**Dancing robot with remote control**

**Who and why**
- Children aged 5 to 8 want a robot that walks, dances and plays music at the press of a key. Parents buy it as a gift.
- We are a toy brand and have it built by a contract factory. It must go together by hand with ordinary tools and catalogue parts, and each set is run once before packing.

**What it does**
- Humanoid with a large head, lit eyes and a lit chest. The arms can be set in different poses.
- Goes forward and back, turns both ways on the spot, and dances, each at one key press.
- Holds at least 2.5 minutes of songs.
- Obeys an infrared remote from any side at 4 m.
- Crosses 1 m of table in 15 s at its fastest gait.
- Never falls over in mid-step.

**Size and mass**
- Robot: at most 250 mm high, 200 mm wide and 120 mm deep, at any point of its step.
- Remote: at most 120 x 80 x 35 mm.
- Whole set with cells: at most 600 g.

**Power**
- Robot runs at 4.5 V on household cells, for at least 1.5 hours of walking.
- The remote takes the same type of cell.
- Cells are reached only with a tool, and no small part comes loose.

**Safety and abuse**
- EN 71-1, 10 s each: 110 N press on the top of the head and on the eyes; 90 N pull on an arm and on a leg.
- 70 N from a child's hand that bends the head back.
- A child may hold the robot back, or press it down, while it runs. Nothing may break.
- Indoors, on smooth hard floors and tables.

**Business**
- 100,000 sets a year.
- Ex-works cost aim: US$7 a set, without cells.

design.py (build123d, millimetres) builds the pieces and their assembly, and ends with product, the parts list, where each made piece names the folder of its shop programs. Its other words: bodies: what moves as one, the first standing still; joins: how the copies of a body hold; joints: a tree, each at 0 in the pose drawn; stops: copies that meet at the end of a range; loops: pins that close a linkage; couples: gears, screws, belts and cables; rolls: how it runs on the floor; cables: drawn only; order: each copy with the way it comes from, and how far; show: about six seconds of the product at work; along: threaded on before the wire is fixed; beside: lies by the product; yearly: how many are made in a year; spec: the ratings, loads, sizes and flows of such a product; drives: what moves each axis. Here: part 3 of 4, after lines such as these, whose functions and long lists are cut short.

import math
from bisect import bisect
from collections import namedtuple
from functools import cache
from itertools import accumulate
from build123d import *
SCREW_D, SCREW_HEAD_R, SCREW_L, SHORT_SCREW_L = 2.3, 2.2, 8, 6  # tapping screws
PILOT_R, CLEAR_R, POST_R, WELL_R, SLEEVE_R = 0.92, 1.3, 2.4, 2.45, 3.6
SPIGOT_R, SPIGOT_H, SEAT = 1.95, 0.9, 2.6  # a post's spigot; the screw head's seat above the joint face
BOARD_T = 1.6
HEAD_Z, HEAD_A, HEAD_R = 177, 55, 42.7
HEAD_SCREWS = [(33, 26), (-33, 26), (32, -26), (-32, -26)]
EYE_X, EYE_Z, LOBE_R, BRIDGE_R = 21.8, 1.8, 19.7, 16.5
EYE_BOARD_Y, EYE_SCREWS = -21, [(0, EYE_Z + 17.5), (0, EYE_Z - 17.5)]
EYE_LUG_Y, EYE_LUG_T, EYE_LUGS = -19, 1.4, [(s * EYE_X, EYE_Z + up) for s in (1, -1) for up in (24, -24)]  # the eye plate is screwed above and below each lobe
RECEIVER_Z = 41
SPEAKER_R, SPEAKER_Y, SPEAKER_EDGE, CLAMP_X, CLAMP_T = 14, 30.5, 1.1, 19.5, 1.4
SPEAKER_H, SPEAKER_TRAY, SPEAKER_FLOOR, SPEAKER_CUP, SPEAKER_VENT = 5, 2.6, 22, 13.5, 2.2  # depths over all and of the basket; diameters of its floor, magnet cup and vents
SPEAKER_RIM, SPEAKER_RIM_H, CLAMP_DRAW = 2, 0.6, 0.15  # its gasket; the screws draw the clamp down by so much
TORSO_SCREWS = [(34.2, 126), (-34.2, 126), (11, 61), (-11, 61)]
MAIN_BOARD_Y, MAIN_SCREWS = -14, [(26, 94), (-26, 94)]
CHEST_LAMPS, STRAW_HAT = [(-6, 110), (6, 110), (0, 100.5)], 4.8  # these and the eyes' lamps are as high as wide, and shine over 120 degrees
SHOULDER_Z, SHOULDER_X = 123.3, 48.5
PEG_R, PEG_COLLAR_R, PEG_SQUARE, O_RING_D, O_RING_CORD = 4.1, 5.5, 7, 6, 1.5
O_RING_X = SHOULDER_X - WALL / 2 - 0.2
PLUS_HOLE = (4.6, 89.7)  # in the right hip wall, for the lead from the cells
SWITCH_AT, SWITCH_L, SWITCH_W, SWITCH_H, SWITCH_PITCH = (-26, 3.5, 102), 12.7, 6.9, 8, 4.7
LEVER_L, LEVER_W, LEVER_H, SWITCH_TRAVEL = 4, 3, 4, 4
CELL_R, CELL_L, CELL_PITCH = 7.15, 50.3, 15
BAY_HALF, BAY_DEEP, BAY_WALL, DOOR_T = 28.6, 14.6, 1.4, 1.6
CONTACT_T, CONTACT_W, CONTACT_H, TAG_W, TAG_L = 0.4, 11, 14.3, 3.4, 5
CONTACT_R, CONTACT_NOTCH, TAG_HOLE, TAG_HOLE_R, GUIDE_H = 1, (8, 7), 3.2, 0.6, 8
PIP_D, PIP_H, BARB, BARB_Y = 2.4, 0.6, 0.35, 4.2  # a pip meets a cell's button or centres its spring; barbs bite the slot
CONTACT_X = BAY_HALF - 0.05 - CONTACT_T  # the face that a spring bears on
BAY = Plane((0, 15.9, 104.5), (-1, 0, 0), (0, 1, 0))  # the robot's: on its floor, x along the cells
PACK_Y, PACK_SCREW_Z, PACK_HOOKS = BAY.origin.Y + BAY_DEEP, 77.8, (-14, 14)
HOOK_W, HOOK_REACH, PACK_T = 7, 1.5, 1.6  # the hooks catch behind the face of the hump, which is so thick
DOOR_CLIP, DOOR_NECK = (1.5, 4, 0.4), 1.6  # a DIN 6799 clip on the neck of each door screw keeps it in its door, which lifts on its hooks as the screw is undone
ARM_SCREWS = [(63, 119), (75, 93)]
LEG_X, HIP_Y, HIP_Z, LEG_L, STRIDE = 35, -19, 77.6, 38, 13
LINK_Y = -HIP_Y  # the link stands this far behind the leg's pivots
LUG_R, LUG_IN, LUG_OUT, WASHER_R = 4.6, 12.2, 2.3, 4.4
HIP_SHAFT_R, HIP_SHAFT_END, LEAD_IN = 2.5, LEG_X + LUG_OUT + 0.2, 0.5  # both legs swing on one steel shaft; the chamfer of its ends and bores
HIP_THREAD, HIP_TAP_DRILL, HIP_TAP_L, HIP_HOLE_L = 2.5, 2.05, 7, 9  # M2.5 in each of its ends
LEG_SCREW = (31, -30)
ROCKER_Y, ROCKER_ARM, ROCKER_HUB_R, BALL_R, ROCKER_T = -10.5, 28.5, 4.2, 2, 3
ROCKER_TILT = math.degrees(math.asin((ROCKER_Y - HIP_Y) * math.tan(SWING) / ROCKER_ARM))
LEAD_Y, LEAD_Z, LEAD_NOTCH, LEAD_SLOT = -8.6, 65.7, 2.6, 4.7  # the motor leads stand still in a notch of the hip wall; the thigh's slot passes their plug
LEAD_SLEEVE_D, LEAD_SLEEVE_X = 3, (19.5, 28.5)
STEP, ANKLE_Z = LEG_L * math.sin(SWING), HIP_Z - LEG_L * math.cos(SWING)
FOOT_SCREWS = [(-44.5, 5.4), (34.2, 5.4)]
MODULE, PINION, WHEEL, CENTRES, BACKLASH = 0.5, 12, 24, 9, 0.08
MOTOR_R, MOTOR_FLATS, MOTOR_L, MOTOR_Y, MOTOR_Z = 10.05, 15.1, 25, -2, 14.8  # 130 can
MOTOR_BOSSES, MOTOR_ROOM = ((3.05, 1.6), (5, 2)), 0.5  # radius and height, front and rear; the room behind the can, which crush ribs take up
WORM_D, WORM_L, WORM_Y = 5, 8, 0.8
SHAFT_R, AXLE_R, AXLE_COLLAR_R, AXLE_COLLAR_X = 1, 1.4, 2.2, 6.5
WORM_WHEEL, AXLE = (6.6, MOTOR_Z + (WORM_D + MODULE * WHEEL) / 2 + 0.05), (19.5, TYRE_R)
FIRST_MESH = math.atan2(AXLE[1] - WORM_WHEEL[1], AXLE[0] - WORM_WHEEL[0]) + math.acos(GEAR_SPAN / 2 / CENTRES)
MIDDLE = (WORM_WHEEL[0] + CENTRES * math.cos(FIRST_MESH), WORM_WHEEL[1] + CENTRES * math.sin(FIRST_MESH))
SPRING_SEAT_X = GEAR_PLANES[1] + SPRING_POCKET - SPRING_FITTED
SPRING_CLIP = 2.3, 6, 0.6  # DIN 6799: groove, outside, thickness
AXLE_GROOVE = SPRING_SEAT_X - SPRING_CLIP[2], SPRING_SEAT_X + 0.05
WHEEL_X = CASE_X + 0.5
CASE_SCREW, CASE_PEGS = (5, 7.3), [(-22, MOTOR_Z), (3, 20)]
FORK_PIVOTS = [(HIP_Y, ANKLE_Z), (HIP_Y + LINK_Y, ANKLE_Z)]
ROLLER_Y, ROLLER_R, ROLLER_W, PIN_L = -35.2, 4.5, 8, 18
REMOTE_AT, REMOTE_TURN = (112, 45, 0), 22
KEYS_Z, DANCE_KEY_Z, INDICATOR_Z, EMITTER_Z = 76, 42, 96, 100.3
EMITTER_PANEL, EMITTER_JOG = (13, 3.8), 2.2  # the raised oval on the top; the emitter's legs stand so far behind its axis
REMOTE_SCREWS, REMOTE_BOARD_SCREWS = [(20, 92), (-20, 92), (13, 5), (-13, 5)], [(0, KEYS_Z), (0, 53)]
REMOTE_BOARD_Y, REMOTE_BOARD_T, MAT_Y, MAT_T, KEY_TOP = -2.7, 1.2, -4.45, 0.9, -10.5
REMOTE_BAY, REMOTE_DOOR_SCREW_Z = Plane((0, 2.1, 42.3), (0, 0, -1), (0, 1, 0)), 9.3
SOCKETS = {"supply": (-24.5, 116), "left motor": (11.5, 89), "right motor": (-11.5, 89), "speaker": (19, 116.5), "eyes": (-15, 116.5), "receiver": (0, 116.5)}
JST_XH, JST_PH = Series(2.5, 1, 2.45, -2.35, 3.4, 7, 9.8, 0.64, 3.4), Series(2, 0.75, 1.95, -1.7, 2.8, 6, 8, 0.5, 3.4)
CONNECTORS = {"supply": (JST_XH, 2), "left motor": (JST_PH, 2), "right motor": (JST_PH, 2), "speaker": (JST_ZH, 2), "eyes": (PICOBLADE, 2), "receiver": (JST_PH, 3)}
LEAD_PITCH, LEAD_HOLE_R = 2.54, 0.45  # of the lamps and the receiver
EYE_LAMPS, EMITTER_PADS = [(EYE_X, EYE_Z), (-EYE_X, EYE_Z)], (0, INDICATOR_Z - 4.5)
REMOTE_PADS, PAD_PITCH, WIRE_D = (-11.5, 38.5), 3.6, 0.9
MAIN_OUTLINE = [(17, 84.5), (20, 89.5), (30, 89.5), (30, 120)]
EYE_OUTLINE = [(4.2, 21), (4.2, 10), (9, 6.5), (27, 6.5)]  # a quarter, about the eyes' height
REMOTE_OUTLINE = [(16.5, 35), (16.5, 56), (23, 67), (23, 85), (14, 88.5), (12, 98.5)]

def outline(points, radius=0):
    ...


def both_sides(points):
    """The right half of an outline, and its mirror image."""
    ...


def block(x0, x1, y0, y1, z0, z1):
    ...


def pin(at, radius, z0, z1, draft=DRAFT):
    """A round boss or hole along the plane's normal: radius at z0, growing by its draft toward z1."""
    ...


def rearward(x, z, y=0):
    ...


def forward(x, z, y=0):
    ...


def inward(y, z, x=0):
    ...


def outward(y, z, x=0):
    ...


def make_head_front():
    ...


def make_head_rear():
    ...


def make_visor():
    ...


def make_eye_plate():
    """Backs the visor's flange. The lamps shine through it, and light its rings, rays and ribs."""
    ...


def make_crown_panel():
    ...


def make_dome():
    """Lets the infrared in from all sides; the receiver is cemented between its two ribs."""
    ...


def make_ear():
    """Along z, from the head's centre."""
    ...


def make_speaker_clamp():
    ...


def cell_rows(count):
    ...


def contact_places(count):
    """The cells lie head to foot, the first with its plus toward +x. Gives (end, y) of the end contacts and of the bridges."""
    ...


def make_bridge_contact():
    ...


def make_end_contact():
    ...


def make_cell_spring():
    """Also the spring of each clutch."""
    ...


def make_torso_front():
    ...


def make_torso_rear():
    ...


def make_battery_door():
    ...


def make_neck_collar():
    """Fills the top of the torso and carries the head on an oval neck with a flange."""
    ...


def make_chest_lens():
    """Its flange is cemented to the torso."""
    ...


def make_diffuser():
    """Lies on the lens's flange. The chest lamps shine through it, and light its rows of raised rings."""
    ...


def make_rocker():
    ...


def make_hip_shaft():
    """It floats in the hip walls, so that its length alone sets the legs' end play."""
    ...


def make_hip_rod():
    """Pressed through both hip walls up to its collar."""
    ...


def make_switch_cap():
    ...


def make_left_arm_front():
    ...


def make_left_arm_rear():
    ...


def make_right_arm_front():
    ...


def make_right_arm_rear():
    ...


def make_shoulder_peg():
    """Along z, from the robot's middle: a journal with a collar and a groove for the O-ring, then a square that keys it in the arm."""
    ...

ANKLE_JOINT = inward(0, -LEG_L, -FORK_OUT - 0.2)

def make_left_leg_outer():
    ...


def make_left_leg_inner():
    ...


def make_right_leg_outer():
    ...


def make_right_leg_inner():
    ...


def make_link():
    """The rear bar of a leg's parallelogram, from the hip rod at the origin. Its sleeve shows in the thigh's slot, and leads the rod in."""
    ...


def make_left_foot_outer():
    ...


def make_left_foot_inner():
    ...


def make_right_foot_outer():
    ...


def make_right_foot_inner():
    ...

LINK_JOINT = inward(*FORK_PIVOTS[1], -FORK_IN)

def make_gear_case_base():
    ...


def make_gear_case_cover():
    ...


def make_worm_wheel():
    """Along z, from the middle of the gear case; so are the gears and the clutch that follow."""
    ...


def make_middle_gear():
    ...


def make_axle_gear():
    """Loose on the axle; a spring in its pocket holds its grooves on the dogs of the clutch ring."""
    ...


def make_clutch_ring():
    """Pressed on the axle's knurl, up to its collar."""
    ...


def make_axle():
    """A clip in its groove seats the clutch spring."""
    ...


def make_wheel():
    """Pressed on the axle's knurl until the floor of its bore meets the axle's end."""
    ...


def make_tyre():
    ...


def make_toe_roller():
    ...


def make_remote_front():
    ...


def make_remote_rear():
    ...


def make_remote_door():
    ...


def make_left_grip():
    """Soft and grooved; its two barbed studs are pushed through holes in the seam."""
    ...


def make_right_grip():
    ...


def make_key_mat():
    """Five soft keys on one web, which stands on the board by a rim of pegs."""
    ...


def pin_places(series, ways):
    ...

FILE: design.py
def bare_board(half, screws, lamps, sockets=(), thick=BOARD_T):
    """half: the right half of its outline."""
    with BuildPart() as board:
        with BuildSketch():
            add(outline(both_sides(half), 1.2))
            with Locations(screws):
                Circle(CLEAR_R, mode=Mode.SUBTRACT)
            with Locations([(x + s * LEAD_PITCH / 2, z) for x, z in lamps for s in (1, -1)]):
                Circle(LEAD_HOLE_R, mode=Mode.SUBTRACT)
            for name in sockets:
                series, ways = CONNECTORS[name]
                with Locations([(SOCKETS[name][0] + x, SOCKETS[name][1]) for x in pin_places(series, ways)]):
                    Circle(series.hole / 2, mode=Mode.SUBTRACT)
        extrude(amount=thick)
    return board.part


def make_main_board():
    return bare_board(MAIN_OUTLINE, MAIN_SCREWS, CHEST_LAMPS, SOCKETS)


def make_eye_board():
    return bare_board([*((x, EYE_Z - z) for x, z in EYE_OUTLINE), *((x, EYE_Z + z) for x, z in EYE_OUTLINE[::-1])], EYE_SCREWS, EYE_LAMPS)


def make_remote_board():
    return bare_board(REMOTE_OUTLINE, REMOTE_BOARD_SCREWS, [(0, INDICATOR_Z), EMITTER_PADS], thick=REMOTE_BOARD_T)


# ================================================================ bought parts
def make_screw(length=SCREW_L, head="pan", size=SCREW_D, point=1.8):
    """A screw with a cross recess, and a "pan" or "washer" head, or a "sunk" one above a plain neck."""
    r, big, neck = size / 2, SCREW_HEAD_R, DOOR_CLIP[0] / 2
    shape = {"pan": [(r, 0), (big, 0), (big, 1.1), (1.45, 1.9)], "sunk": [(r, r - big - DOOR_NECK), (neck, r - big - DOOR_NECK), (neck, r - big), (r, r - big), (big, 0)],
             "washer": [(r, 0), (WASHER_R, 0), (WASHER_R, 0.6), (big, 0.6), (big, 1.7), (1.45, 2.5)]}[head]
    top = shape[-1][1]
    with BuildPart() as screw:
        with BuildSketch(Plane.XZ):
            Polygon((0, -length), (r - point / 2, -length), (r, point - length), *shape, (0, top), align=None)
        revolve(axis=Axis.Z)
        with Locations((0, 0, top)):
            Box(2.2, 0.5, 1.8, mode=Mode.SUBTRACT)
            Box(0.5, 2.2, 1.8, mode=Mode.SUBTRACT)
    return screw.part


def make_clip(groove, outside, thick):
    """DIN 6799, open toward +x."""
    with BuildPart() as clip:
        Cylinder(outside / 2, thick, align=(Align.CENTER, Align.CENTER, Align.MIN))
        Hole(groove / 2)
        Box(outside, 0.85 * groove, 2 * thick, align=(Align.MIN, Align.CENTER, Align.CENTER), mode=Mode.SUBTRACT)
    return clip.part


def make_pin():
    with BuildPart() as dowel:
        Cylinder(SHAFT_R, PIN_L, align=(Align.CENTER, Align.CENTER, Align.MIN))
        chamfer(dowel.edges().filter_by(GeomType.CIRCLE), 0.2)
    return dowel.part


def make_o_ring():
    with BuildPart() as ring:
        Torus((O_RING_D + O_RING_CORD) / 2, O_RING_CORD / 2)
    return ring.part


def make_cell():
    with BuildPart() as cell:
        Cylinder(CELL_R, CELL_L - 1.2, align=(Align.CENTER, Align.CENTER, Align.MIN))
        fillet(cell.edges().filter_by(GeomType.CIRCLE), 0.5)
        Cylinder(2.55, CELL_L, align=(Align.CENTER, Align.CENTER, Align.MIN))
    return cell.part


def make_motor():
    """130 can; its front lies on z = 0."""
    with BuildPart() as motor:
        for less, length in ((0, MOTOR_L - 5), (0.5, MOTOR_L)):
            with BuildSketch():
                Circle(MOTOR_R - less)
                Rectangle(2 * MOTOR_R + 1, MOTOR_FLATS - 2 * less, mode=Mode.INTERSECT)
            extrude(amount=-length)
        fillet(motor.faces().sort_by(Axis.Z)[-1].edges(), 0.9)
        add([pin(Plane.XY, radius, face, face + way * high, 0) for (radius, high), face, way in zip(MOTOR_BOSSES, (0, -MOTOR_L), (1, -1))])
        Cylinder(SHAFT_R + 0.02, 5.2, mode=Mode.SUBTRACT)
        add([block(s * 6.4, s * 6.8, -1, 1, -MOTOR_L - 3, -MOTOR_L) for s in (1, -1)])  # terminals
    return motor.part


def make_motor_shaft():
    with BuildPart() as shaft:
        add(pin(Plane.XY, SHAFT_R, -2.5, 9, 0))
        chamfer(shaft.edges().group_by(Axis.Z)[-1], 0.2)
    return shaft.part


def make_motor_capacitor():
    """A ceramic disc across the motor's terminals, in the motor's coordinates."""
    with BuildPart() as capacitor:
        add(pin(Plane.XY, 2.2, -MOTOR_L - 2.2, -MOTOR_L - 4, 0))
        add(block(-6.4, 6.4, -0.25, 0.25, -MOTOR_L - 2.9, -MOTOR_L - 2.4))
    return capacitor.part


def make_worm():
    """Single start, right hand."""
    lead, pitch = math.pi * MODULE, WORM_D / 2
    start = (WORM_WHEEL[0] - WORM_Y) % lead - 2 * lead
    wide = lambda r: lead / 4 + (r - pitch) * math.tan(math.radians(20))
    root, over = pitch - 1.2 * MODULE, pitch + 1.2 * MODULE
    gap = Plane.XZ * outline([(root, -wide(root)), (over, -wide(over)), (over, wide(over)), (root, wide(root))])
    turn = Solid.sweep(gap, Wire([Edge.make_helix(lead, lead, pitch)]), is_frenet=True)
    with BuildPart() as worm:
        add(Rot(0, 0, 90) * pin(Plane.XY, pitch + MODULE, 0, WORM_L, 0))
        for k in range(math.ceil(WORM_L / lead) + 2):
            add(Pos(0, 0, start + k * lead) * turn, mode=Mode.SUBTRACT)
        Hole(SHAFT_R - 0.02)
    return worm.part


def make_speaker_basket():
    a, b, g = SPEAKER_R - SPEAKER_RIM - 0.8, SPEAKER_FLOOR / 2, -SPEAKER_RIM_H
    with BuildPart() as basket:
        with BuildSketch(Plane.XZ):  # 0.5 mm sheet, pressed to a tray with a flat rim
            with BuildLine():
                Polyline((0, -SPEAKER_TRAY), (b, -SPEAKER_TRAY), (a, g), (SPEAKER_R, g), (SPEAKER_R, g - 0.5), (a + 0.5, g - 0.5), (b + 0.4, -SPEAKER_TRAY - 0.5), (0, -SPEAKER_TRAY - 0.5), close=True)
            make_face()
        revolve(axis=Axis.Z)
        with PolarLocations((SPEAKER_CUP + SPEAKER_FLOOR) / 4, 6):
            Cylinder(SPEAKER_VENT / 2, 100, mode=Mode.SUBTRACT)
        with Locations((0, 0, -SPEAKER_H)):
            Cylinder(SPEAKER_CUP / 2, SPEAKER_H - SPEAKER_TRAY, align=(Align.CENTER, Align.CENTER, Align.MIN))  # the magnet in its cup
        fillet(basket.edges().group_by(Axis.Z)[0], 0.5)
    return basket.part


def make_speaker_cone():
    a, g, c = SPEAKER_R - SPEAKER_RIM, -SPEAKER_RIM_H, SPEAKER_CUP * 0.36
    roll, low = 0.14 * SPEAKER_R, -SPEAKER_TRAY + 0.6
    with BuildPart() as cone:
        with BuildSketch(Plane.XZ):  # rim, roll, cone and dome: one curve drawn twice, 0.25 mm apart
            with BuildLine():
                for up in (0, 0.25):
                    Line((a - 0.02, g + up), (a - 0.8, g + up))
                    ThreePointArc((a - 0.8, g + up), (a - 0.8 - roll / 2, g + up + 0.1 * roll), (a - 0.8 - roll, g + up))
                    Line((a - 0.8 - roll, g + up), (c, low + up))
                    ThreePointArc((c, low + up), (c / 2, low + up + 0.19 * c), (0, low + up + 0.25 * c))
                Line((a - 0.02, g), (a - 0.02, g + 0.25))
                Line((0, low + 0.25 * c), (0, low + 0.25 * c + 0.25))
            make_face()
        revolve(axis=Axis.Z)
    return cone.part


def make_speaker_gasket():
    with BuildPart() as gasket:
        Cylinder(SPEAKER_R, SPEAKER_RIM_H, align=(Align.CENTER, Align.CENTER, Align.MAX))
        Cylinder(SPEAKER_R - SPEAKER_RIM, SPEAKER_RIM_H, align=(Align.CENTER, Align.CENTER, Align.MAX), mode=Mode.SUBTRACT)
    return gasket.part


def make_speaker_terminals():
    wide = (SPEAKER_FLOOR - SPEAKER_CUP) / 2 - 0.6
    with BuildPart() as terminals:
        with Locations((0, -(SPEAKER_FLOOR + SPEAKER_CUP) / 4, -SPEAKER_TRAY - 0.5)):
            Box(SPEAKER_CUP * 0.38, wide, 0.6, align=(Align.CENTER, Align.CENTER, Align.MAX))
        with Locations((-SPEAKER_CUP * 0.1, -(SPEAKER_FLOOR + SPEAKER_CUP) / 4, -SPEAKER_TRAY - 1.1), (SPEAKER_CUP * 0.1, -(SPEAKER_FLOOR + SPEAKER_CUP) / 4, -SPEAKER_TRAY - 1.1)):
            Cylinder(min(wide, SPEAKER_CUP * 0.2) * 0.4, 0.2, align=(Align.CENTER, Align.CENTER, Align.MAX))  # solder
    return terminals.part


def make_receiver():
    with BuildPart() as receiver:
        add(block(-3, 3, -3.5, 3.5, 0, 3.6))
        with Locations((0, 0.5, 3)):
            Sphere(2.2)
        add([block(x - 0.25, x + 0.25, -3.2, -2.7, -5, 0) for x in (-LEAD_PITCH, 0, LEAD_PITCH)])
    return receiver.part


def make_lamp(size, high, bent=0):
    """A leaded LED with its flange on z = 0; bent: its legs pass behind the indicator's joints, and turn to the board so far below the flange."""
    way = [(0, 0), (0, -2), (EMITTER_JOG, -2), (EMITTER_JOG, -bent), (REMOTE_BOARD_Y - 0.25, -bent)] if bent else [(0, 0), (0, -2.15)]
    with BuildPart() as lamp:
        Cylinder(size / 2 + 0.4, 1, align=(Align.CENTER, Align.CENTER, Align.MIN))
        Cylinder(size / 2, high, align=(Align.CENTER, Align.CENTER, Align.MIN))
        fillet(lamp.edges().sort_by(Axis.Z)[-1], size / 2 - 0.1)
        for (y0, z0), (y1, z1) in zip(way, way[1:]):
            with Locations((0, (y0 + y1) / 2, (z0 + z1) / 2)), GridLocations(LEAD_PITCH, 1, 2, 1):
                Box(0.5, abs(y1 - y0) + 0.5, abs(z1 - z0) + 0.5)
    return lamp.part


def make_lead_sleeve():
    with BuildPart() as tube:
        Cylinder(LEAD_SLEEVE_D / 2, LEAD_SLEEVE_X[1] - LEAD_SLEEVE_X[0], align=(Align.CENTER, Align.CENTER, Align.MIN))
        Hole(LEAD_SLEEVE_D / 2 - 0.5)
    return tube.part


def make_tag_sleeve():
    """Shrunk over a contact's tag and the end of its lead, in the contact's coordinates."""
    with BuildPart() as tube:
        with BuildSketch(Plane.XZ.offset(BAY_WALL + 0.1)), Locations((0, CONTACT_T / 2)):
            SlotOverall(TAG_W + 1, CONTACT_T + 0.8)
            Circle(WIRE_D / 2 + 0.4)
            Rectangle(TAG_W - 0.04, CONTACT_T - 0.04, mode=Mode.SUBTRACT)
            Circle(WIRE_D / 2 + 0.05, mode=Mode.SUBTRACT)
        extrude(amount=TAG_L)
    return tube.part


def make_socket(series, ways):
    """A header, upright on z = 0; the slot in its wall keys the plug."""
    pins, near, far, high, r = pin_places(series, ways), series.near, series.far, series.high, series.pin / 2
    half = pins[-1] + series.end
    with BuildPart() as socket:
        add(block(-half, half, near, far, 0, high))
        add([block(0.5 - half, half - 0.5, near + 0.5, far - 0.5, 1.5, high), block(-0.6, 0.6, near, 0, 1.5, high)], mode=Mode.SUBTRACT)
        add([block(x - r, x + r, -r, r, -series.tail, high - 1) for x in pins])
    return socket.part


def make_plug(series, ways):
    """A housing with its crimped contacts, in its socket's coordinates."""
    pins, near, far, top, r = pin_places(series, ways), series.near + 0.5, series.far - 0.5, series.mated, series.pin / 2 - 0.01
    half = pins[-1] + series.end
    with BuildPart() as plug:
        add([block(0.49 - half, half - 0.49, near, far, 1.5, top), block(-half, half, near, far, top - 1, top), block(-0.5, 0.5, series.near, 0, 2, top - 1)])
        add([block(x - r, x + r, -r, r, 1, series.high - 0.5) for x in pins], mode=Mode.SUBTRACT)
    return plug.part


def make_slide_switch_body():
    with BuildPart() as switch:
        Box(SWITCH_L - 0.4, SWITCH_W - 0.4, SWITCH_H, align=(Align.CENTER, Align.CENTER, Align.MIN))  # base
        with Locations((0, 0, SWITCH_H)):
            Box(SWITCH_L, SWITCH_W, SWITCH_H - 0.8, align=(Align.CENTER, Align.CENTER, Align.MAX))  # steel frame folded round it
            Box(LEVER_L + SWITCH_TRAVEL + 0.2, LEVER_W + 0.2, 2, mode=Mode.SUBTRACT)
        with Locations((0, 0, -1.2)), GridLocations(SWITCH_PITCH, 1, 3, 1):
            Box(1.2, 0.4, 4)  # terminals
    return switch.part


def make_slide_switch_lever():
    """At the -x end of its travel."""
    with BuildPart() as lever:
        with Locations((-SWITCH_TRAVEL / 2, 0, SWITCH_H - 0.95)):
            Box(LEVER_L, LEVER_W, LEVER_H + 0.95, align=(Align.CENTER, Align.CENTER, Align.MIN))
    return lever.part

# ================================================================ places
HEAD = Pos(0, 0, HEAD_Z)
ENDS = (1, -1)  # left, right
LEGS = [Pos(s * LEG_X, HIP_Y, HIP_Z) * Rot(s * STRIDE, 0, 0) for s in ENDS]
FEET = [Pos(s * LEG_X, s * STEP, 0) for s in ENDS]
MOTOR = Plane((0, MOTOR_Y, MOTOR_Z), (0, 0, 1), (0, 1, 0)).location
ROCKER = forward(0, HIP_Z, ROCKER_Y).location * Rot(0, 0, ROCKER_TILT)
SWITCH = Plane(SWITCH_AT, (0, 0, 1), (-1, 0, 0)).location
SPEAKER = HEAD * Plane((0, SPEAKER_Y, 0), (-1, 0, 0), (0, 1, 0)).location
HANDSET = Pos(REMOTE_AT) * Rot(0, 0, REMOTE_TURN)
BAYS = [(BAY.location, 3), (HANDSET * REMOTE_BAY.location, 2)]
PLUGS = {name: rearward(*at, MAIN_BOARD_Y + BOARD_T).location for name, at in SOCKETS.items()}
SECOND_MESH = math.atan2(AXLE[1] - MIDDLE[1], AXLE[0] - MIDDLE[0])


def meshing(turn, toward):
    """How far a wheel is turned when its pinion is turned by turn, and toward points from pinion to wheel."""
    toward = math.degrees(toward)
    return toward + 180 + 180 / WHEEL - (turn - toward) * PINION / WHEEL


MIDDLE_TURN = meshing(0, FIRST_MESH)
AXLE_TURN = meshing(MIDDLE_TURN, SECOND_MESH)


def seated(joint, seat=SEAT):
    return joint.offset(seat).location


def sided(end, y, z, x=0):
    """A joint of a left (1) or right leg or foot; its screw goes in from the inner side."""
    return inward(y, z, x) if end > 0 else outward(y, z, -x)


def contact_at(end, y):
    return Plane((end * CONTACT_X, y, 0), (0, end, 0), (end, 0, 0)).location


def cell_at(k, y, start):
    way = (-1) ** k
    return Plane((way * start, y, CELL_R + 0.05), (0, 1, 0), (way, 0, 0)).location


if __name__ == "__main__":
    screw, short_screw, hip_screw, sunk_screw = make_screw(), make_screw(SHORT_SCREW_L), make_screw(SHORT_SCREW_L, "washer", HIP_THREAD, 0.4), make_screw(head="sunk", point=1)
    ear, peg, o_ring, link, dowel, cell, spring = make_ear(), make_shoulder_peg(), make_o_ring(), make_link(), make_pin(), make_cell(), make_cell_spring()
    case_base, case_cover, motor, shaft, capacitor, worm = make_gear_case_base(), make_gear_case_cover(), make_motor(), make_motor_shaft(), make_motor_capacitor(), make_worm()
    worm_wheel, middle_gear, axle_gear, axle, wheel, tyre, roller = make_worm_wheel(), make_middle_gear(), make_axle_gear(), make_axle(), make_wheel(), make_tyre(), make_toe_roller()

    clutch_ring, spring_clip, door_clip, lead_sleeve = make_clutch_ring(), make_clip(*SPRING_CLIP), make_clip(*DOOR_CLIP), make_lead_sleeve()
    end_contact, bridge_contact, wide_lamp, small_lamp, socket, plug = make_end_contact(), make_bridge_contact(), make_lamp(STRAW_HAT, STRAW_HAT), make_lamp(3, 5.2), make_socket(JST_PH, 2), make_plug(JST_PH, 2)
    shoulders = [Plane((0, 0, SHOULDER_Z), (0, 0, 1), (s, 0, 0)) for s in ENDS]
    hubs = [foot * across(*AXLE).offset(WHEEL_X).location for foot in FEET for across in (outward, inward)]
    assembly = Compound(children=[
        make_torso_front(),  # Torso front-1
        make_torso_rear(),  # Torso rear-1
        *[seated(rearward(*at)) * screw for at in TORSO_SCREWS],  # Torso screw
        make_neck_collar(),  # Neck collar-1
        make_chest_lens(),  # Chest lens-1
        make_diffuser(),  # Diffuser-1
        forward(0, 0, MAIN_BOARD_Y + BOARD_T).location * make_main_board(),  # Main board-1
        forward(*CHEST_LAMPS[0], MAIN_BOARD_Y).location * wide_lamp,  # Orange lamp-1
        forward(*CHEST_LAMPS[1], MAIN_BOARD_Y).location * wide_lamp,  # Blue lamp-1
        forward(*CHEST_LAMPS[2], MAIN_BOARD_Y).location * wide_lamp,  # Red lamp-1
        *[seated(rearward(*at, MAIN_BOARD_Y), BOARD_T) * screw for at in MAIN_SCREWS],  # Main board screw
        *[PLUGS[name] * socket for name in ("left motor", "right motor")],  # Socket
        *[PLUGS[name] * plug for name in ("left motor", "right motor")],  # Plug
        PLUGS["supply"] * make_socket(*CONNECTORS["supply"]),  # XH socket-1
        PLUGS["supply"] * make_plug(*CONNECTORS["supply"]),  # XH plug-1
        PLUGS["speaker"] * make_socket(*CONNECTORS["speaker"]),  # ZH socket-1
        PLUGS["speaker"] * make_plug(*CONNECTORS["speaker"]),  # ZH plug-1
        PLUGS["eyes"] * make_socket(*CONNECTORS["eyes"]),  # PicoBlade socket-1
        PLUGS["eyes"] * make_plug(*CONNECTORS["eyes"]),  # PicoBlade plug-1
        PLUGS["receiver"] * make_socket(*CONNECTORS["receiver"]),  # Receiver socket-1
        PLUGS["receiver"] * make_plug(*CONNECTORS["receiver"]),  # Receiver plug-1
        SWITCH * make_slide_switch_body(),  # Power switch-1
        SWITCH * make_slide_switch_lever(),  # Power switch lever-1
        SWITCH * Pos(-SWITCH_TRAVEL / 2, 0, SWITCH_H + 0.1) * make_switch_cap(),  # Switch cap-1
        *[at * contact_at(*place) * end_contact for at, count in BAYS for place in contact_places(count)[0]],  # End contact
        *[at * contact_at(*place) * bridge_contact for at, count in BAYS for place in contact_places(count)[1]],  # Bridge contact
        BAY.location * contact_at(*contact_places(3)[0][0]) * make_tag_sleeve(),  # Tag sleeve-1
        *[at * cell_at(k, y, -CONTACT_X) * spring for at, count in BAYS for k, y in enumerate(cell_rows(count))],  # Cell spring
        *[at * cell_at(k, y, CONTACT_X - PIP_H - CELL_L) * cell for at, count in BAYS for k, y in enumerate(cell_rows(count))],  # Cell
        make_battery_door(),  # Battery door-1
        seated(rearward(0, PACK_SCREW_Z, PACK_Y), DOOR_T - 0.1) * sunk_screw,  # Door screw-1
        HEAD * make_head_front(),  # Head front-1
        HEAD * make_head_rear(),  # Head rear-1
        *[HEAD * seated(rearward(*at)) * screw for at in HEAD_SCREWS],  # Head screw
        HEAD * make_visor(),  # Visor-1
        HEAD * make_eye_plate(),  # Eye plate-1
        HEAD * forward(0, 0, EYE_BOARD_Y + BOARD_T).location * make_eye_board(),  # Eye board-1
        *[HEAD * forward(*at, EYE_BOARD_Y).location * wide_lamp for at in EYE_LAMPS],  # Eye lamp
        *[HEAD * seated(rearward(*at, EYE_BOARD_Y), BOARD_T) * screw for at in EYE_SCREWS],  # Eye board screw
        *[HEAD * seated(rearward(*at, EYE_LUG_Y), EYE_LUG_T) * screw for at in EYE_LUGS],  # Eye plate screw
        HEAD * make_crown_panel(),  # Crown panel-1
        HEAD * make_dome(),  # Dome-1
        HEAD * Pos(0, 0, RECEIVER_Z) * make_receiver(),  # Infrared receiver-1
        *[HEAD * across(0, 0).location * ear for across in (outward, inward)],  # Ear
        SPEAKER * make_speaker_basket(),  # Speaker-1
        SPEAKER * make_speaker_cone(),  # Speaker cone-1
        SPEAKER * make_speaker_gasket(),  # Speaker gasket-1
        SPEAKER * make_speaker_terminals(),  # Speaker terminals-1
        HEAD * forward(0, 0, SPEAKER_Y - SPEAKER_EDGE).location * make_speaker_clamp(),  # Speaker clamp-1
        *[HEAD * seated(forward(s * CLAMP_X, 0, SPEAKER_Y - SPEAKER_EDGE), CLAMP_T) * screw for s in ENDS],  # Speaker screw
        make_left_arm_front(),  # Left arm front-1
        make_left_arm_rear(),  # Left arm rear-1
        make_right_arm_front(),  # Right arm front-1
        make_right_arm_rear(),  # Right arm rear-1
        *[seated(rearward(s * x, z)) * screw for s in ENDS for x, z in ARM_SCREWS],  # Arm screw
        *[at.location * peg for at in shoulders],  # Shoulder peg
        *[seated(at, O_RING_X) * o_ring for at in shoulders],  # Shoulder O-ring
        outward(HIP_Y, HIP_Z).location * make_hip_shaft(),  # Hip shaft-1
        outward(0, HIP_Z).location * make_hip_rod(),  # Hip rod-1
        ROCKER * make_rocker(),  # Rocker-1
        seated(rearward(0, HIP_Z, ROCKER_Y), ROCKER_T / 2 + 0.15) * make_screw(SHORT_SCREW_L, "washer"),  # Rocker screw-1
        LEGS[0] * make_left_leg_outer(),  # Left leg outer-1
        LEGS[0] * make_left_leg_inner(),  # Left leg inner-1
        LEGS[1] * make_right_leg_outer(),  # Right leg outer-1
        LEGS[1] * make_right_leg_inner(),  # Right leg inner-1
        *[leg * seated(sided(s, *at)) * screw for s, leg in zip(ENDS, LEGS) for at in (LEG_SCREW, (0, -LEG_L, ANKLE_JOINT.origin.X))],  # Leg screw
        *[seated(across(HIP_Y, HIP_Z), HIP_SHAFT_END) * hip_screw for across in (outward, inward)],  # Hip screw
        *[Plane((s * LEG_X, HIP_Y + LINK_Y, HIP_Z), (0, -s, 0), (-s, 0, 0)).location * Rot(0, 0, -STRIDE) * link for s in ENDS],  # Link
        *[seated(across(LEAD_Y, LEAD_Z), LEAD_SLEEVE_X[0]) * lead_sleeve for across in (outward, inward)],  # Lead sleeve
        FEET[0] * make_left_foot_outer(),  # Left foot outer-1
        FEET[0] * make_left_foot_inner(),  # Left foot inner-1
        FEET[1] * make_right_foot_outer(),  # Right foot outer-1
        FEET[1] * make_right_foot_inner(),  # Right foot inner-1
        *[foot * seated(sided(s, *at)) * screw for s, foot in zip(ENDS, FEET) for at in FOOT_SCREWS],  # Foot screw
        *[foot * case_base for foot in FEET],  # Gear case base
        *[foot * case_cover for foot in FEET],  # Gear case cover
        *[foot * seated(at) * screw for foot in FEET for at in (inward(*CASE_SCREW), LINK_JOINT)],  # Gear case screw
        *[foot * MOTOR * motor for foot in FEET],  # Motor
        *[foot * MOTOR * shaft for foot in FEET],  # Motor shaft
        *[foot * MOTOR * capacitor for foot in FEET],  # Motor capacitor
        *[foot * MOTOR * Pos(0, 0, WORM_Y - MOTOR_Y) * worm for foot in FEET],  # Worm
        *[foot * outward(*WORM_WHEEL).location * worm_wheel for foot in FEET],  # Worm wheel
        *[foot * outward(*MIDDLE).location * Rot(0, 0, MIDDLE_TURN) * middle_gear for foot in FEET],  # Middle gear
        *[foot * outward(*AXLE).location * Rot(0, 0, AXLE_TURN) * axle_gear for foot in FEET],  # Axle gear
        *[foot * outward(*AXLE).location * Rot(0, 0, AXLE_TURN) * clutch_ring for foot in FEET],  # Clutch ring
        *[foot * outward(*AXLE, SPRING_SEAT_X).location * spring for foot in FEET],  # Clutch spring
        *[foot * outward(*AXLE, AXLE_GROOVE[0]).location * spring_clip for foot in FEET],  # Spring clip
        *[foot * outward(*at, -PIN_L / 2).location * dowel for foot in FEET for at in (WORM_WHEEL, MIDDLE)],  # Gear pin
        *[foot * outward(*AXLE).location * axle for foot in FEET],  # Axle
        *[hub * wheel for hub in hubs],  # Wheel
        *[hub * tyre for hub in hubs],  # Tyre
        *[foot * outward(ROLLER_Y, ROLLER_R).location * roller for foot in FEET],  # Toe roller
        *[foot * outward(ROLLER_Y, ROLLER_R, -PIN_L / 2).location * dowel for foot in FEET],  # Roller pin
        HANDSET * make_remote_front(),  # Remote front-1
        HANDSET * make_remote_rear(),  # Remote rear-1
        *[HANDSET * seated(rearward(*at)) * screw for at in REMOTE_SCREWS],  # Remote screw
        HANDSET * make_left_grip(),  # Left grip-1
        HANDSET * make_right_grip(),  # Right grip-1
        HANDSET * make_key_mat(),  # Key mat-1
        HANDSET * forward(0, 0, REMOTE_BOARD_Y + REMOTE_BOARD_T).location * make_remote_board(),  # Remote board-1
        HANDSET * forward(0, INDICATOR_Z, REMOTE_BOARD_Y).location * small_lamp,  # Indicator lamp-1
        HANDSET * Pos(0, 0, EMITTER_Z) * make_lamp(5, 8.6, EMITTER_Z - EMITTER_PADS[1]),  # Infrared emitter-1
        *[HANDSET * seated(rearward(*at, REMOTE_BOARD_Y), REMOTE_BOARD_T) * short_screw for at in REMOTE_BOARD_SCREWS],  # Remote board screw
        HANDSET * make_remote_door(),  # Remote door-1
        HANDSET * seated(rearward(0, REMOTE_DOOR_SCREW_Z, REMOTE_BAY.origin.Y + BAY_DEEP), DOOR_T - 0.1) * sunk_screw,  # Remote door screw-1
        seated(rearward(0, PACK_SCREW_Z, PACK_Y), -DOOR_CLIP[2] - 0.05) * door_clip,  # Door clip-1
        HANDSET * seated(rearward(0, REMOTE_DOOR_SCREW_Z, REMOTE_BAY.origin.Y + BAY_DEEP), -DOOR_CLIP[2] - 0.05) * door_clip,  # Door clip-2
    ])


# ================================================================ product
def made(material, finish, *names, **more):
    return {name: {"folder": name.lower().replace(" ", "_"), "material": material, "finish": finish, **more} for name in names}


def bought(what, *names, **more):
    return {name: {"bought": what, **more} for name in names}


def thread(start, length, size=SCREW_D, pitch=-1):
    return [{"male": True, "d": size, "pitch": pitch, "from": [0, 0, start], "to": [0, 0, -length]}]


def copies(name, *numbers):
    return [f"{name}-{n}" for n in numbers]


def put(*names, way=None, travel=40, **more):
    return {"put": list(names), **({"from": list(way), "travel": travel} if way else {}), **more}


def spot(place, *point):
    return list((place * Pos(*point)).position)


X, Y, Z = Vector(1, 0, 0), Vector(0, 1, 0), Vector(0, 0, 1)
REMOTE_X, REMOTE_Y, REMOTE_Z = (axis.direction for axis in (HANDSET.x_axis, HANDSET.y_axis, HANDSET.z_axis))
SIDES = [("left", 1, 1), ("right", -1, 2)]  # name, end, number of its copies
MOTOR_NAME = "small brushed DC motor 130, 6 V, 12500 rpm"
SPEAKER_NAME = "small loudspeaker 28 x 5, 8 ohm, 0.5 W"
SWITCH_NAME = "slide switch SPDT, 12.7 x 6.9, 4 mm travel, lever 4"


def side_bodies(side, end, n):
    name, pair = side.capitalize(), (2 * n - 1, 2 * n)
    return {
        f"{side} arm": [f"{name} arm front-1", f"{name} arm rear-1", *copies("Arm screw", *pair), f"Shoulder peg-{n}", f"Shoulder O-ring-{n}"],
        f"{side} leg": [f"{name} leg outer-1", f"{name} leg inner-1", *copies("Leg screw", *pair)],
        f"{side} link": [f"Link-{n}"],
        f"{side} foot": [f"{name} foot outer-1", f"{name} foot inner-1", *copies("Foot screw", *pair), f"Gear case base-{n}", f"Gear case cover-{n}", *copies("Gear case screw", *pair),
                         f"Motor-{n}", f"Motor capacitor-{n}", *copies("Gear pin", *pair), f"Roller pin-{n}"],
        f"{side} rotor": [f"Motor shaft-{n}", f"Worm-{n}"],
        f"{side} worm wheel": [f"Worm wheel-{n}"],
        f"{side} middle gear": [f"Middle gear-{n}"],
        f"{side} wheels": [f"Axle-{n}", f"Axle gear-{n}", f"Clutch ring-{n}", f"Clutch spring-{n}", f"Spring clip-{n}", *copies("Wheel", *pair), *copies("Tyre", *pair)],
        f"{side} roller": [f"Toe roller-{n}"],
    }


def side_joints(side, end, n):
    def hinge(name, on, moves, at, axis=X, **more):
        return {"name": f"{side} {name}", "type": "hinge", "on": on, "moves": f"{side} {moves}", "at": at, "axis": list(axis), **more}

    foot, shoe, swing = FEET[n - 1], f"{side} foot", sorted((0, -2 * end * STRIDE))
    return [
        hinge("shoulder", "torso", "arm", [end * SHOULDER_X, 0, SHOULDER_Z], holds_by=[f"Shoulder O-ring-{n}", "Torso front-1"]),
        hinge("hip", "torso", "leg", [end * LEG_X, HIP_Y, HIP_Z], range=swing, holds_by="load"),
        hinge("ankle", f"{side} leg", "foot", spot(foot, 0, *FORK_PIVOTS[0])),
        hinge("link", "torso", "link", [end * LEG_X, HIP_Y + LINK_Y, HIP_Z]),
        hinge("axle", shoe, "wheels", spot(foot, 0, *AXLE)),
        hinge("middle gear", shoe, "middle gear", spot(foot, 0, *MIDDLE)),
        hinge("worm wheel", shoe, "worm wheel", spot(foot, 0, *WORM_WHEEL)),
        hinge("motor", shoe, "rotor", spot(foot, 0, MOTOR_Y, MOTOR_Z), Y),
        hinge("roller", shoe, "roller", spot(foot, 0, ROLLER_Y, ROLLER_R)),
    ]


def side_joins(side, end, n):
    pair = (2 * n - 1, 2 * n)
    return [[f"Worm-{n}", f"Motor shaft-{n}", "press"], [f"Motor capacitor-{n}", f"Motor-{n}", "solder"], [f"Clutch ring-{n}", f"Axle-{n}", "press"],
            *([f"Wheel-{k}", f"Axle-{n}", "press"] for k in pair), *([f"Tyre-{k}", f"Wheel-{k}", "press"] for k in pair), *([f"Gear pin-{k}", f"Gear case cover-{n}", "press"] for k in pair)]


def side_couples(side, end, n):
    return [{"follows": f"{side} middle gear", "drive": f"{side} axle", "ratio": -WHEEL / PINION, "between": [f"Middle gear-{n}", f"Axle gear-{n}"]},
            {"follows": f"{side} worm wheel", "drive": f"{side} middle gear", "ratio": -WHEEL / PINION, "between": [f"Worm wheel-{n}", f"Middle gear-{n}"]},
            {"follows": f"{side} motor", "drive": f"{side} worm wheel", "ratio": -WHEEL, "between": [f"Worm-{n}", f"Worm wheel-{n}"]}]


def side_groups(side, end, n):
    name, (a, b), inner = side.capitalize(), (2 * n - 1, 2 * n), -end * X
    return [
        {"group": f"{side} motor", "steps": [put(f"Motor-{n}", f"Motor shaft-{n}"), put(f"Worm-{n}", way=Y), put(f"Motor capacitor-{n}", way=-Y)]},
        {"group": f"{side} axle", "steps": [put(f"Axle-{n}"), *(put(f"{piece}-{n}", way=-X) for piece in ("Clutch ring", "Axle gear", "Clutch spring")), put(f"Spring clip-{n}", way=-Y)]},
        *({"group": f"wheel {k}", "steps": [put(f"Wheel-{k}"), put(f"Tyre-{k}", way=way)]} for k, way in ((a, X), (b, -X))),
        {"group": f"{side} drive", "steps": [
            put(f"Gear case cover-{n}"), put(f"Gear pin-{a}", f"Gear pin-{b}", way=X), put(f"@{side} motor", way=X), put(f"Worm wheel-{n}", way=X), put(f"@{side} axle", way=X), put(f"Middle gear-{n}", way=X),
            put(f"Link-{n}", way=X), put(f"Gear case base-{n}", way=X), put(f"Gear case screw-{a}", f"Gear case screw-{b}", way=-X), put(f"@wheel {a}", way=X), put(f"@wheel {b}", way=-X)]},
        {"group": f"{side} leg", "steps": [
            put(f"{name} foot outer-1"), put(f"Roller pin-{n}", way=inner), put(f"Toe roller-{n}", way=inner), put(f"@{side} drive", way=inner), put(f"{name} foot inner-1", way=inner),
            put(f"Foot screw-{a}", f"Foot screw-{b}", way=inner), put(f"{name} leg outer-1", way=-inner), put(f"{name} leg inner-1", way=inner), put(f"Leg screw-{a}", f"Leg screw-{b}", way=inner)]},
        {"group": f"{side} arm", "steps": [
            put(f"Shoulder peg-{n}"), put(f"Shoulder O-ring-{n}", in_place="opened"),
            put(f"{name} arm front-1", way=-Y), put(f"{name} arm rear-1", way=Y), put(f"Arm screw-{a}", f"Arm screw-{b}", way=Y)]},
    ]


def each_side(make):
    return [item for side in SIDES for item in make(*side)]


CONTACTS = {"Torso rear-1": copies("End contact", 1, 2) + copies("Bridge contact", 1, 2), "Remote rear-1": copies("End contact", 3, 4) + ["Bridge contact-3"]}
SPRUNG = [("Bridge contact-1", 1), ("Bridge contact-2", 2), ("End contact-2", 3), ("Bridge contact-3", 4), ("End contact-4", 5)]  # each contact that carries a spring
BALL_DRIFT = (ROCKER_Y - HIP_Y) / ROCKER_ARM  # a ball of the rocker draws out of its seat as it runs along it
DOOR_TILT, DOOR_SLIDE = 8, HOOK_REACH - 0.2
SOCKET_COPIES = [*copies("Socket", 1, 2), "XH socket-1", "ZH socket-1", "PicoBlade socket-1", "Receiver socket-1"]
PLUG_COPIES = [*copies("Plug", 1, 2), "XH plug-1", "ZH plug-1", "PicoBlade plug-1", "Receiver plug-1"]
STRIDE_MM = round(2 * STEP)


def hook_on(door, place, face, top):
    """A door is hooked in at a tilt, and swings shut as its screw is driven."""
    across, out, up = (axis.direction for axis in (place.x_axis, place.y_axis, place.z_axis))
    return put(door, turn={"at": spot(place, 0, face, top + BAY_WALL), "axis": list(across), "angle": DOOR_TILT}, path=[list(-DOOR_SLIDE * up), list(20 * out)])


def lead(colour, *way):
    """A stranded wire through (body, point) pairs; a bare point lies on the torso."""
    bodies, points = zip(*((stop[0], Vector(stop[1])) if isinstance(stop[0], str) else ("torso", Vector(stop)) for stop in way))
    runs = [(b - a).normalized() for a, b in zip(points, points[1:])]
    headings = [(a + b).normalized() for a, b in zip(runs[:1] + runs, runs + runs[-1:])]
    return {"d": WIRE_D, "finish": f"{colour} plastic", "through": [[body, list(point), list(heading)] for body, point, heading in zip(bodies, points, headings)]}


def from_plug(name, pin):
    """Out of a plug, at the pin that lies so many pitches from its middle."""
    series = CONNECTORS[name][0]
    return [spot(PLUGS[name], pin * series.pitch, 0, series.mated + out) for out in (0, 2)]


def motor_leads(side, end, n):
    """Behind the hip rod and through their sleeve, then in a free bow down the leg and over the motor."""
    leads = []
    for colour, k, terminal in (("red", 1, [(-3.5, -27.5, 27.3), (-2, -30.6, 25.3), (-0.6, -30.4, 21.6)]), ("black", -1, [(-6, -28, 26.3), (-5.5, -31.5, 20), (-4.5, -31.2, 12), (-0.6, -29.6, 8.4)])):
        pelvis = [(end * (x + k), y, z) for x, y, z in ((12, 3, 85), (12.5, 5.2, 77), (12, 2, 69.5), (12, -4.5, 66.2))]
        sleeve = [(end * x, LEAD_Y + k * 0.46, z) for x, z in ((LEAD_SLEEVE_X[0] - 2.5, LEAD_Z), *((x, LEAD_Z) for x in (LEAD_SLEEVE_X[0], LEAD_SLEEVE_X[1] - 1, LEAD_SLEEVE_X[1])), (LEAD_SLEEVE_X[1] + 3.5, LEAD_Z - 4))]
        foot = [(-5.5 + k * 0.6, -10, 40), (-5.3 + k * 0.6, -13, 31), (-5.1 + k * 0.7, -22, 26.9), *terminal]
        leads.append(lead(colour, *from_plug(f"{side} motor", end * k / 2), *pelvis, *sleeve, (f"{side} leg", spot(LEGS[n - 1], -end * 5.5, 11 + k * 0.6, -26)),
                          *((f"{side} foot", spot(FEET[n - 1], end * x, y, z)) for x, y, z in foot)))
    return leads


def neck_leads(name, colours, pitch, neck_x, *way):
    """From a plug, side by side up through the neck, then along way (y, z) to terminals pitch apart."""
    rows, x = [(colour, k - (len(colours) - 1) / 2) for k, colour in enumerate(colours)], SOCKETS[name][0]
    run = [(0.8 * x, 3, 121), (neck_x, 3.5, 133), (neck_x, 3.5, 144)]
    return [lead(colour, *from_plug(name, pin), *((u + pin * JST_PH.pitch, y, z) for u, y, z in run), *((pin * pitch, y, z) for y, z in way)) for colour, pin in rows]


def supply_leads():
    """Those that cross a seam lie in loops of 65 to 115, so that the two halves can lie open side by side."""
    (plus, minus), (x, y, z) = [spot(BAY.location * contact_at(*place), 0, -TAG_HOLE, 0) for place in contact_places(3)[0]], SWITCH_AT
    tags = [spot(REMOTE_BAY.location * contact_at(*place), 0, -TAG_HOLE, 0) for place in contact_places(2)[0]]
    pads = [[(REMOTE_PADS[0] + s * PAD_PITCH / 2, REMOTE_BOARD_Y + REMOTE_BOARD_T + out, REMOTE_PADS[1] - down) for out, down in ((1, 5), (0.5, 0))] for s in (1, -1)]
    loops = [[(9, -3.5, 18), (13, -5.3, 25), (9.5, -5.3, 31), (4.5, -5.3, 27), (3.5, -5.3, 17), (-1.5, -5.3, 12.5), (-6.5, -5, 17), (-8, -3.5, 27)],
             [(-6, -1.5, 18), (0, -1.5, 19.5), (8, -1.5, 19.5), (11.5, -1.5, 24), (7, -1.5, 28), (-2, -1, 25), (-9, -1, 24), (-13, -1, 28)]]
    return [lead("red", (plus[0] - CONTACT_T / 2, *plus[1:]), (plus[0] - CONTACT_T / 2, 9, plus[2]), *((out, *PLUS_HOLE) for out in (-24.5, -20)), (-16.5, 4.3, 91.5), (-14.5, 6.5, z - 4), (-16.5, 4.5, z + 3), *((x + out, y, z + SWITCH_PITCH) for out in (6, 3))),
            lead("red", (x + 3, y, z), (-18, y, z), (12, y, z - 1), (17, y, z + 4), (12, y, z + 9), (-16, 5.5, z + 9), (-21.3, 4, 114.5), *from_plug("supply", 0.5)[::-1]),
            lead("black", minus, (23, 11.5, 118), (18, 10.5, 109), (16, 10.5, 90), (9, 10.5, 83), (-8, 10.5, 83), (-15, 10.5, 90), (-16, 10.5, 110), (-23.5, 7, 117), *from_plug("supply", -0.5)[::-1]),
            *(lead(colour, *(spot(HANDSET, *point) for point in (tag, *loop, *pad))) for colour, tag, loop, pad in zip(("red", "black"), tags, loops, pads))]


product = {
    "name": "Infrared remote control dancing toy robot",
    "yearly": 100000,
    "pieces": {
        **made("ABS", "white plastic", "Head front", "Head rear", "Torso front", "Torso rear", "Battery door", "Speaker clamp", "Left arm front", "Left arm rear", "Right arm front", "Right arm rear",
               "Left leg outer", "Left leg inner", "Right leg outer", "Right leg inner", "Remote front", "Remote rear", "Remote door"),
        **made("ABS", "black plastic", "Crown panel", "Ear", "Neck collar", "Left foot outer", "Left foot inner", "Right foot outer", "Right foot inner"),
        **made("acetal (POM)", "black plastic", "Gear case base", "Gear case cover"),
        **made("ABS", "red plastic", "Switch cap"),
        **made("PC", "#1e78d2 clear plastic", "Visor", "Chest lens"),
        **made("PC", "translucent blue plastic", "Dome"),
        **made("PS", "translucent blue plastic", "Eye plate", "Diffuser"),
        **made("acetal (POM)", "white plastic", "Shoulder peg", "Rocker", "Link", "Worm wheel", "Axle gear", "Wheel", "Toe roller"),
        **made("PA6", "white plastic", "Middle gear", "Clutch ring"),
        **made("TPE", "black rubber", "Tyre"),
        **made("TPE", "dark grey rubber", "Left grip", "Right grip"),
        **made("silicone", "light grey rubber", "Key mat"),
        **made("cold-heading steel C10C", "nickel", "Axle", "Hip shaft", "Hip rod"),
        **made("brass C260", "nickel", "End contact", "Bridge contact"),
        **made("spring steel", "nickel", "Cell spring", "Clutch spring", folder="cell_spring"),
        **made("FR4", "green", "Main board", "Eye board", "Remote board"),
        **bought(f"TAPPING {SCREW_D}x{SCREW_L}", "Torso screw", "Main board screw", "Head screw", "Eye board screw", "Eye plate screw", "Speaker screw", "Arm screw", "Leg screw", "Foot screw",
                 "Gear case screw", "Remote screw"),
        **bought(f"TAPPING {SCREW_D}x{SHORT_SCREW_L}", "Remote board screw"),
        **bought(f"washer-head tapping screw {SCREW_D} x {SHORT_SCREW_L}", "Rocker screw", material="steel", finish="zinc steel", grams=0.6, threads=thread(0, SHORT_SCREW_L)),
        **bought(f"washer-head screw M{HIP_THREAD} x {SHORT_SCREW_L} with locking patch", "Hip screw", material="steel", finish="zinc steel", grams=0.6, threads=thread(0, SHORT_SCREW_L, HIP_THREAD, 0.45)),
        **bought(f"captive countersunk tapping screw {SCREW_D} x {SCREW_L}, neck {DOOR_CLIP[0]}", "Door screw", "Remote door screw", material="steel", finish="zinc steel", grams=0.3, threads=thread(SCREW_D / 2 - SCREW_HEAD_R - DOOR_NECK, SCREW_L)),
        **bought(f"DIN6799 {DOOR_CLIP[0]}", "Door clip"),
        **bought(f"DIN6799 {SPRING_CLIP[0]}", "Spring clip"),
        **bought(f"ISO2338 2x{PIN_L}", "Gear pin", "Roller pin"),
        **bought(f"ORING {O_RING_D}x{O_RING_CORD}", "Shoulder O-ring"),
        **bought(f"silicone sleeve {LEAD_SLEEVE_D - 1} x {LEAD_SLEEVE_D}, cut to length", "Lead sleeve", material="silicone", finish="black rubber", grams=0.04),
        **bought("heat-shrink sleeve 4 mm, cut to length", "Tag sleeve", material="TPE", finish="red rubber", grams=0.02),
        **bought("CELL AA", "Cell", grams=23),
        **bought(MOTOR_NAME, "Motor", material="steel", finish="zinc steel", grams=16.6),
        **bought(MOTOR_NAME, "Motor shaft", material="steel", finish="steel", grams=0.3),
        **bought("ceramic disc capacitor 100 nF 50 V, motor suppression", "Motor capacitor", material="ceramic", finish="orange plastic", grams=0.1),
        **bought("worm, module 0.5, single start, 6 x 8, for a 2 mm shaft", "Worm", material="PA6", finish="white plastic", grams=0.2),
        **bought(SWITCH_NAME, "Power switch", material="zinc steel", finish="zinc steel", grams=1.5),
        **bought(SWITCH_NAME, "Power switch lever", material="acetal (POM)", finish="black plastic", grams=0.3),
        **bought(SPEAKER_NAME, "Speaker", material="zinc steel", finish="zinc steel", grams=5.2),
        **bought(SPEAKER_NAME, "Speaker cone", material="polyester film", finish="black", grams=0.16, flexible=True),
        **bought(SPEAKER_NAME, "Speaker gasket", material="grey board", finish="grey", grams=0.08),
        **bought(SPEAKER_NAME, "Speaker terminals", material="epoxy board with solder pads", finish="green", grams=0.03),
        **bought("JST PH header B2B-PH-K, 2 way, 2 A", "Socket", material="PA6", finish="white plastic", grams=0.15),
        **bought("JST PH header B3B-PH-K, 3 way, 2 A", "Receiver socket", material="PA6", finish="white plastic", grams=0.2),
        **bought("JST XH header B2B-XH-A, 2 way, 3 A", "XH socket", material="PA6", finish="white plastic", grams=0.3),
        **bought("JST ZH header B2B-ZR, 2 way, 1 A", "ZH socket", material="PA6", finish="white plastic", grams=0.08),
        **bought("Molex PicoBlade header 53047-0210, 2 way, 1 A", "PicoBlade socket", material="PA6", finish="white plastic", grams=0.06),
        **bought("JST XH plug XHP-2 with crimped contacts, 3 A", "XH plug", material="PA6", finish="white plastic", grams=0.3),
        **bought("JST ZH plug ZHR-2 with crimped contacts, 1 A", "ZH plug", material="PA6", finish="white plastic", grams=0.08),
        **bought("Molex PicoBlade plug 51021-0200 with crimped contacts, 1 A", "PicoBlade plug", material="PA6", finish="white plastic", grams=0.06),
        **bought("JST PH plug PHR-2 with crimped contacts, 2 A", "Plug", material="PA6", finish="white plastic", grams=0.15),
        **bought("JST PH plug PHR-3 with crimped contacts, 2 A", "Receiver plug", material="PA6", finish="white plastic", grams=0.2),
        **bought("infrared receiver module 38 kHz, 2.7 to 5.5 V", "Infrared receiver", material="epoxy", finish="black plastic", grams=0.4),
        **bought("white straw-hat LED, 4.8 mm, 120 degrees, 20 mA", "Eye lamp", material="epoxy", finish="white plastic", grams=0.3),
        **bought("infrared LED 940 nm, 5 mm, 100 mA", "Infrared emitter", material="epoxy", finish="clear", grams=0.3),
        **bought("red LED, 3 mm, 20 mA", "Indicator lamp", material="epoxy", finish="red plastic", grams=0.15),
        **bought("red straw-hat LED, 4.8 mm, 120 degrees, 20 mA", "Red lamp", material="epoxy", finish="red plastic", grams=0.3),
        **bought("orange straw-hat LED, 4.8 mm, 120 degrees, 20 mA", "Orange lamp", material="epoxy", finish="orange plastic", grams=0.3),
        **bought("blue straw-hat LED, 4.8 mm, 120 degrees, 20 mA", "Blue lamp", material="epoxy", finish="blue plastic", grams=0.3),
    },
    "bodies": {"torso": ["Torso front-1", "Torso rear-1"], "rocker": ["Rocker-1"], "switch": ["Power switch lever-1", "Switch cap-1"], **side_bodies(*SIDES[0]), **side_bodies(*SIDES[1])},
    "joins": [
        *each_side(side_joins), ["Switch cap-1", "Power switch lever-1", "press"], ["Hip rod-1", "Torso front-1", "press"], ["Tag sleeve-1", "End contact-1", "press"], ["Chest lens-1", "Torso front-1", "glue"], ["Dome-1", "Crown panel-1", "glue"], ["Infrared receiver-1", "Dome-1", "glue"],
        *([contact, shell, "press"] for shell, contacts in CONTACTS.items() for contact in contacts),
        *([f"Cell spring-{k}", contact, "solder"] for contact, k in SPRUNG),
        *([lamp, "Main board-1", "solder"] for lamp in ("Red lamp-1", "Orange lamp-1", "Blue lamp-1")), *([lamp, "Eye board-1", "solder"] for lamp in copies("Eye lamp", 1, 2)),
        *([socket, "Main board-1", "solder"] for socket in SOCKET_COPIES), *([plug, socket, "press"] for plug, socket in zip(PLUG_COPIES, SOCKET_COPIES)),
        *([lamp, "Remote board-1", "solder"] for lamp in ("Indicator lamp-1", "Infrared emitter-1")),
    ],
    "joints": [
        *each_side(side_joints),
        {"name": "rocker", "type": "hinge", "on": "torso", "moves": "rocker", "at": [0, ROCKER_Y, HIP_Z], "axis": list(Y)},
        {"name": "power", "type": "slide", "on": "torso", "moves": "switch", "at": spot(SWITCH, 0, 0, 8), "axis": list(Z), "range": [0, SWITCH_TRAVEL]},
    ],
    "stops": [{"joint": "left hip", "at": at, "between": ["Left leg inner-1", "Link-1"]} for at in (0, -2 * STRIDE)],  # the right leg meets its link at the same time
    "loops": [
        *({"between": [f"{side} link", f"{side} foot"], "at": spot(FEET[n - 1], 0, *FORK_PIVOTS[1]), "axis": list(X)} for side, _, n in SIDES),
        *({"between": [f"{side} leg", "rocker"], "type": "slot", "at": spot(ROCKER, end * ROCKER_ARM, 0, 0), "axis": list(X),
           "along": list(LEGS[n - 1].y_axis.direction - end * BALL_DRIFT * X)} for side, end, n in SIDES),
    ],
    "couples": each_side(side_couples),
    # The peak is where the clutch slips; motor and gearing would give more.
    "drives": [{"joint": f"{side} axle", "by": [f"Motor-{n}", f"Motor shaft-{n}"], "rated": 0.02, "peak": 0.04, "speed": 540, "brake": False} for side, _, n in SIDES],
    "rolls": {"along": list(-Y), "wheels": [["left axle", "Tyre-1", "Tyre-2"], ["right axle", "Tyre-3", "Tyre-4"], ["left roller", "Toe roller-1"], ["right roller", "Toe roller-2"]]},
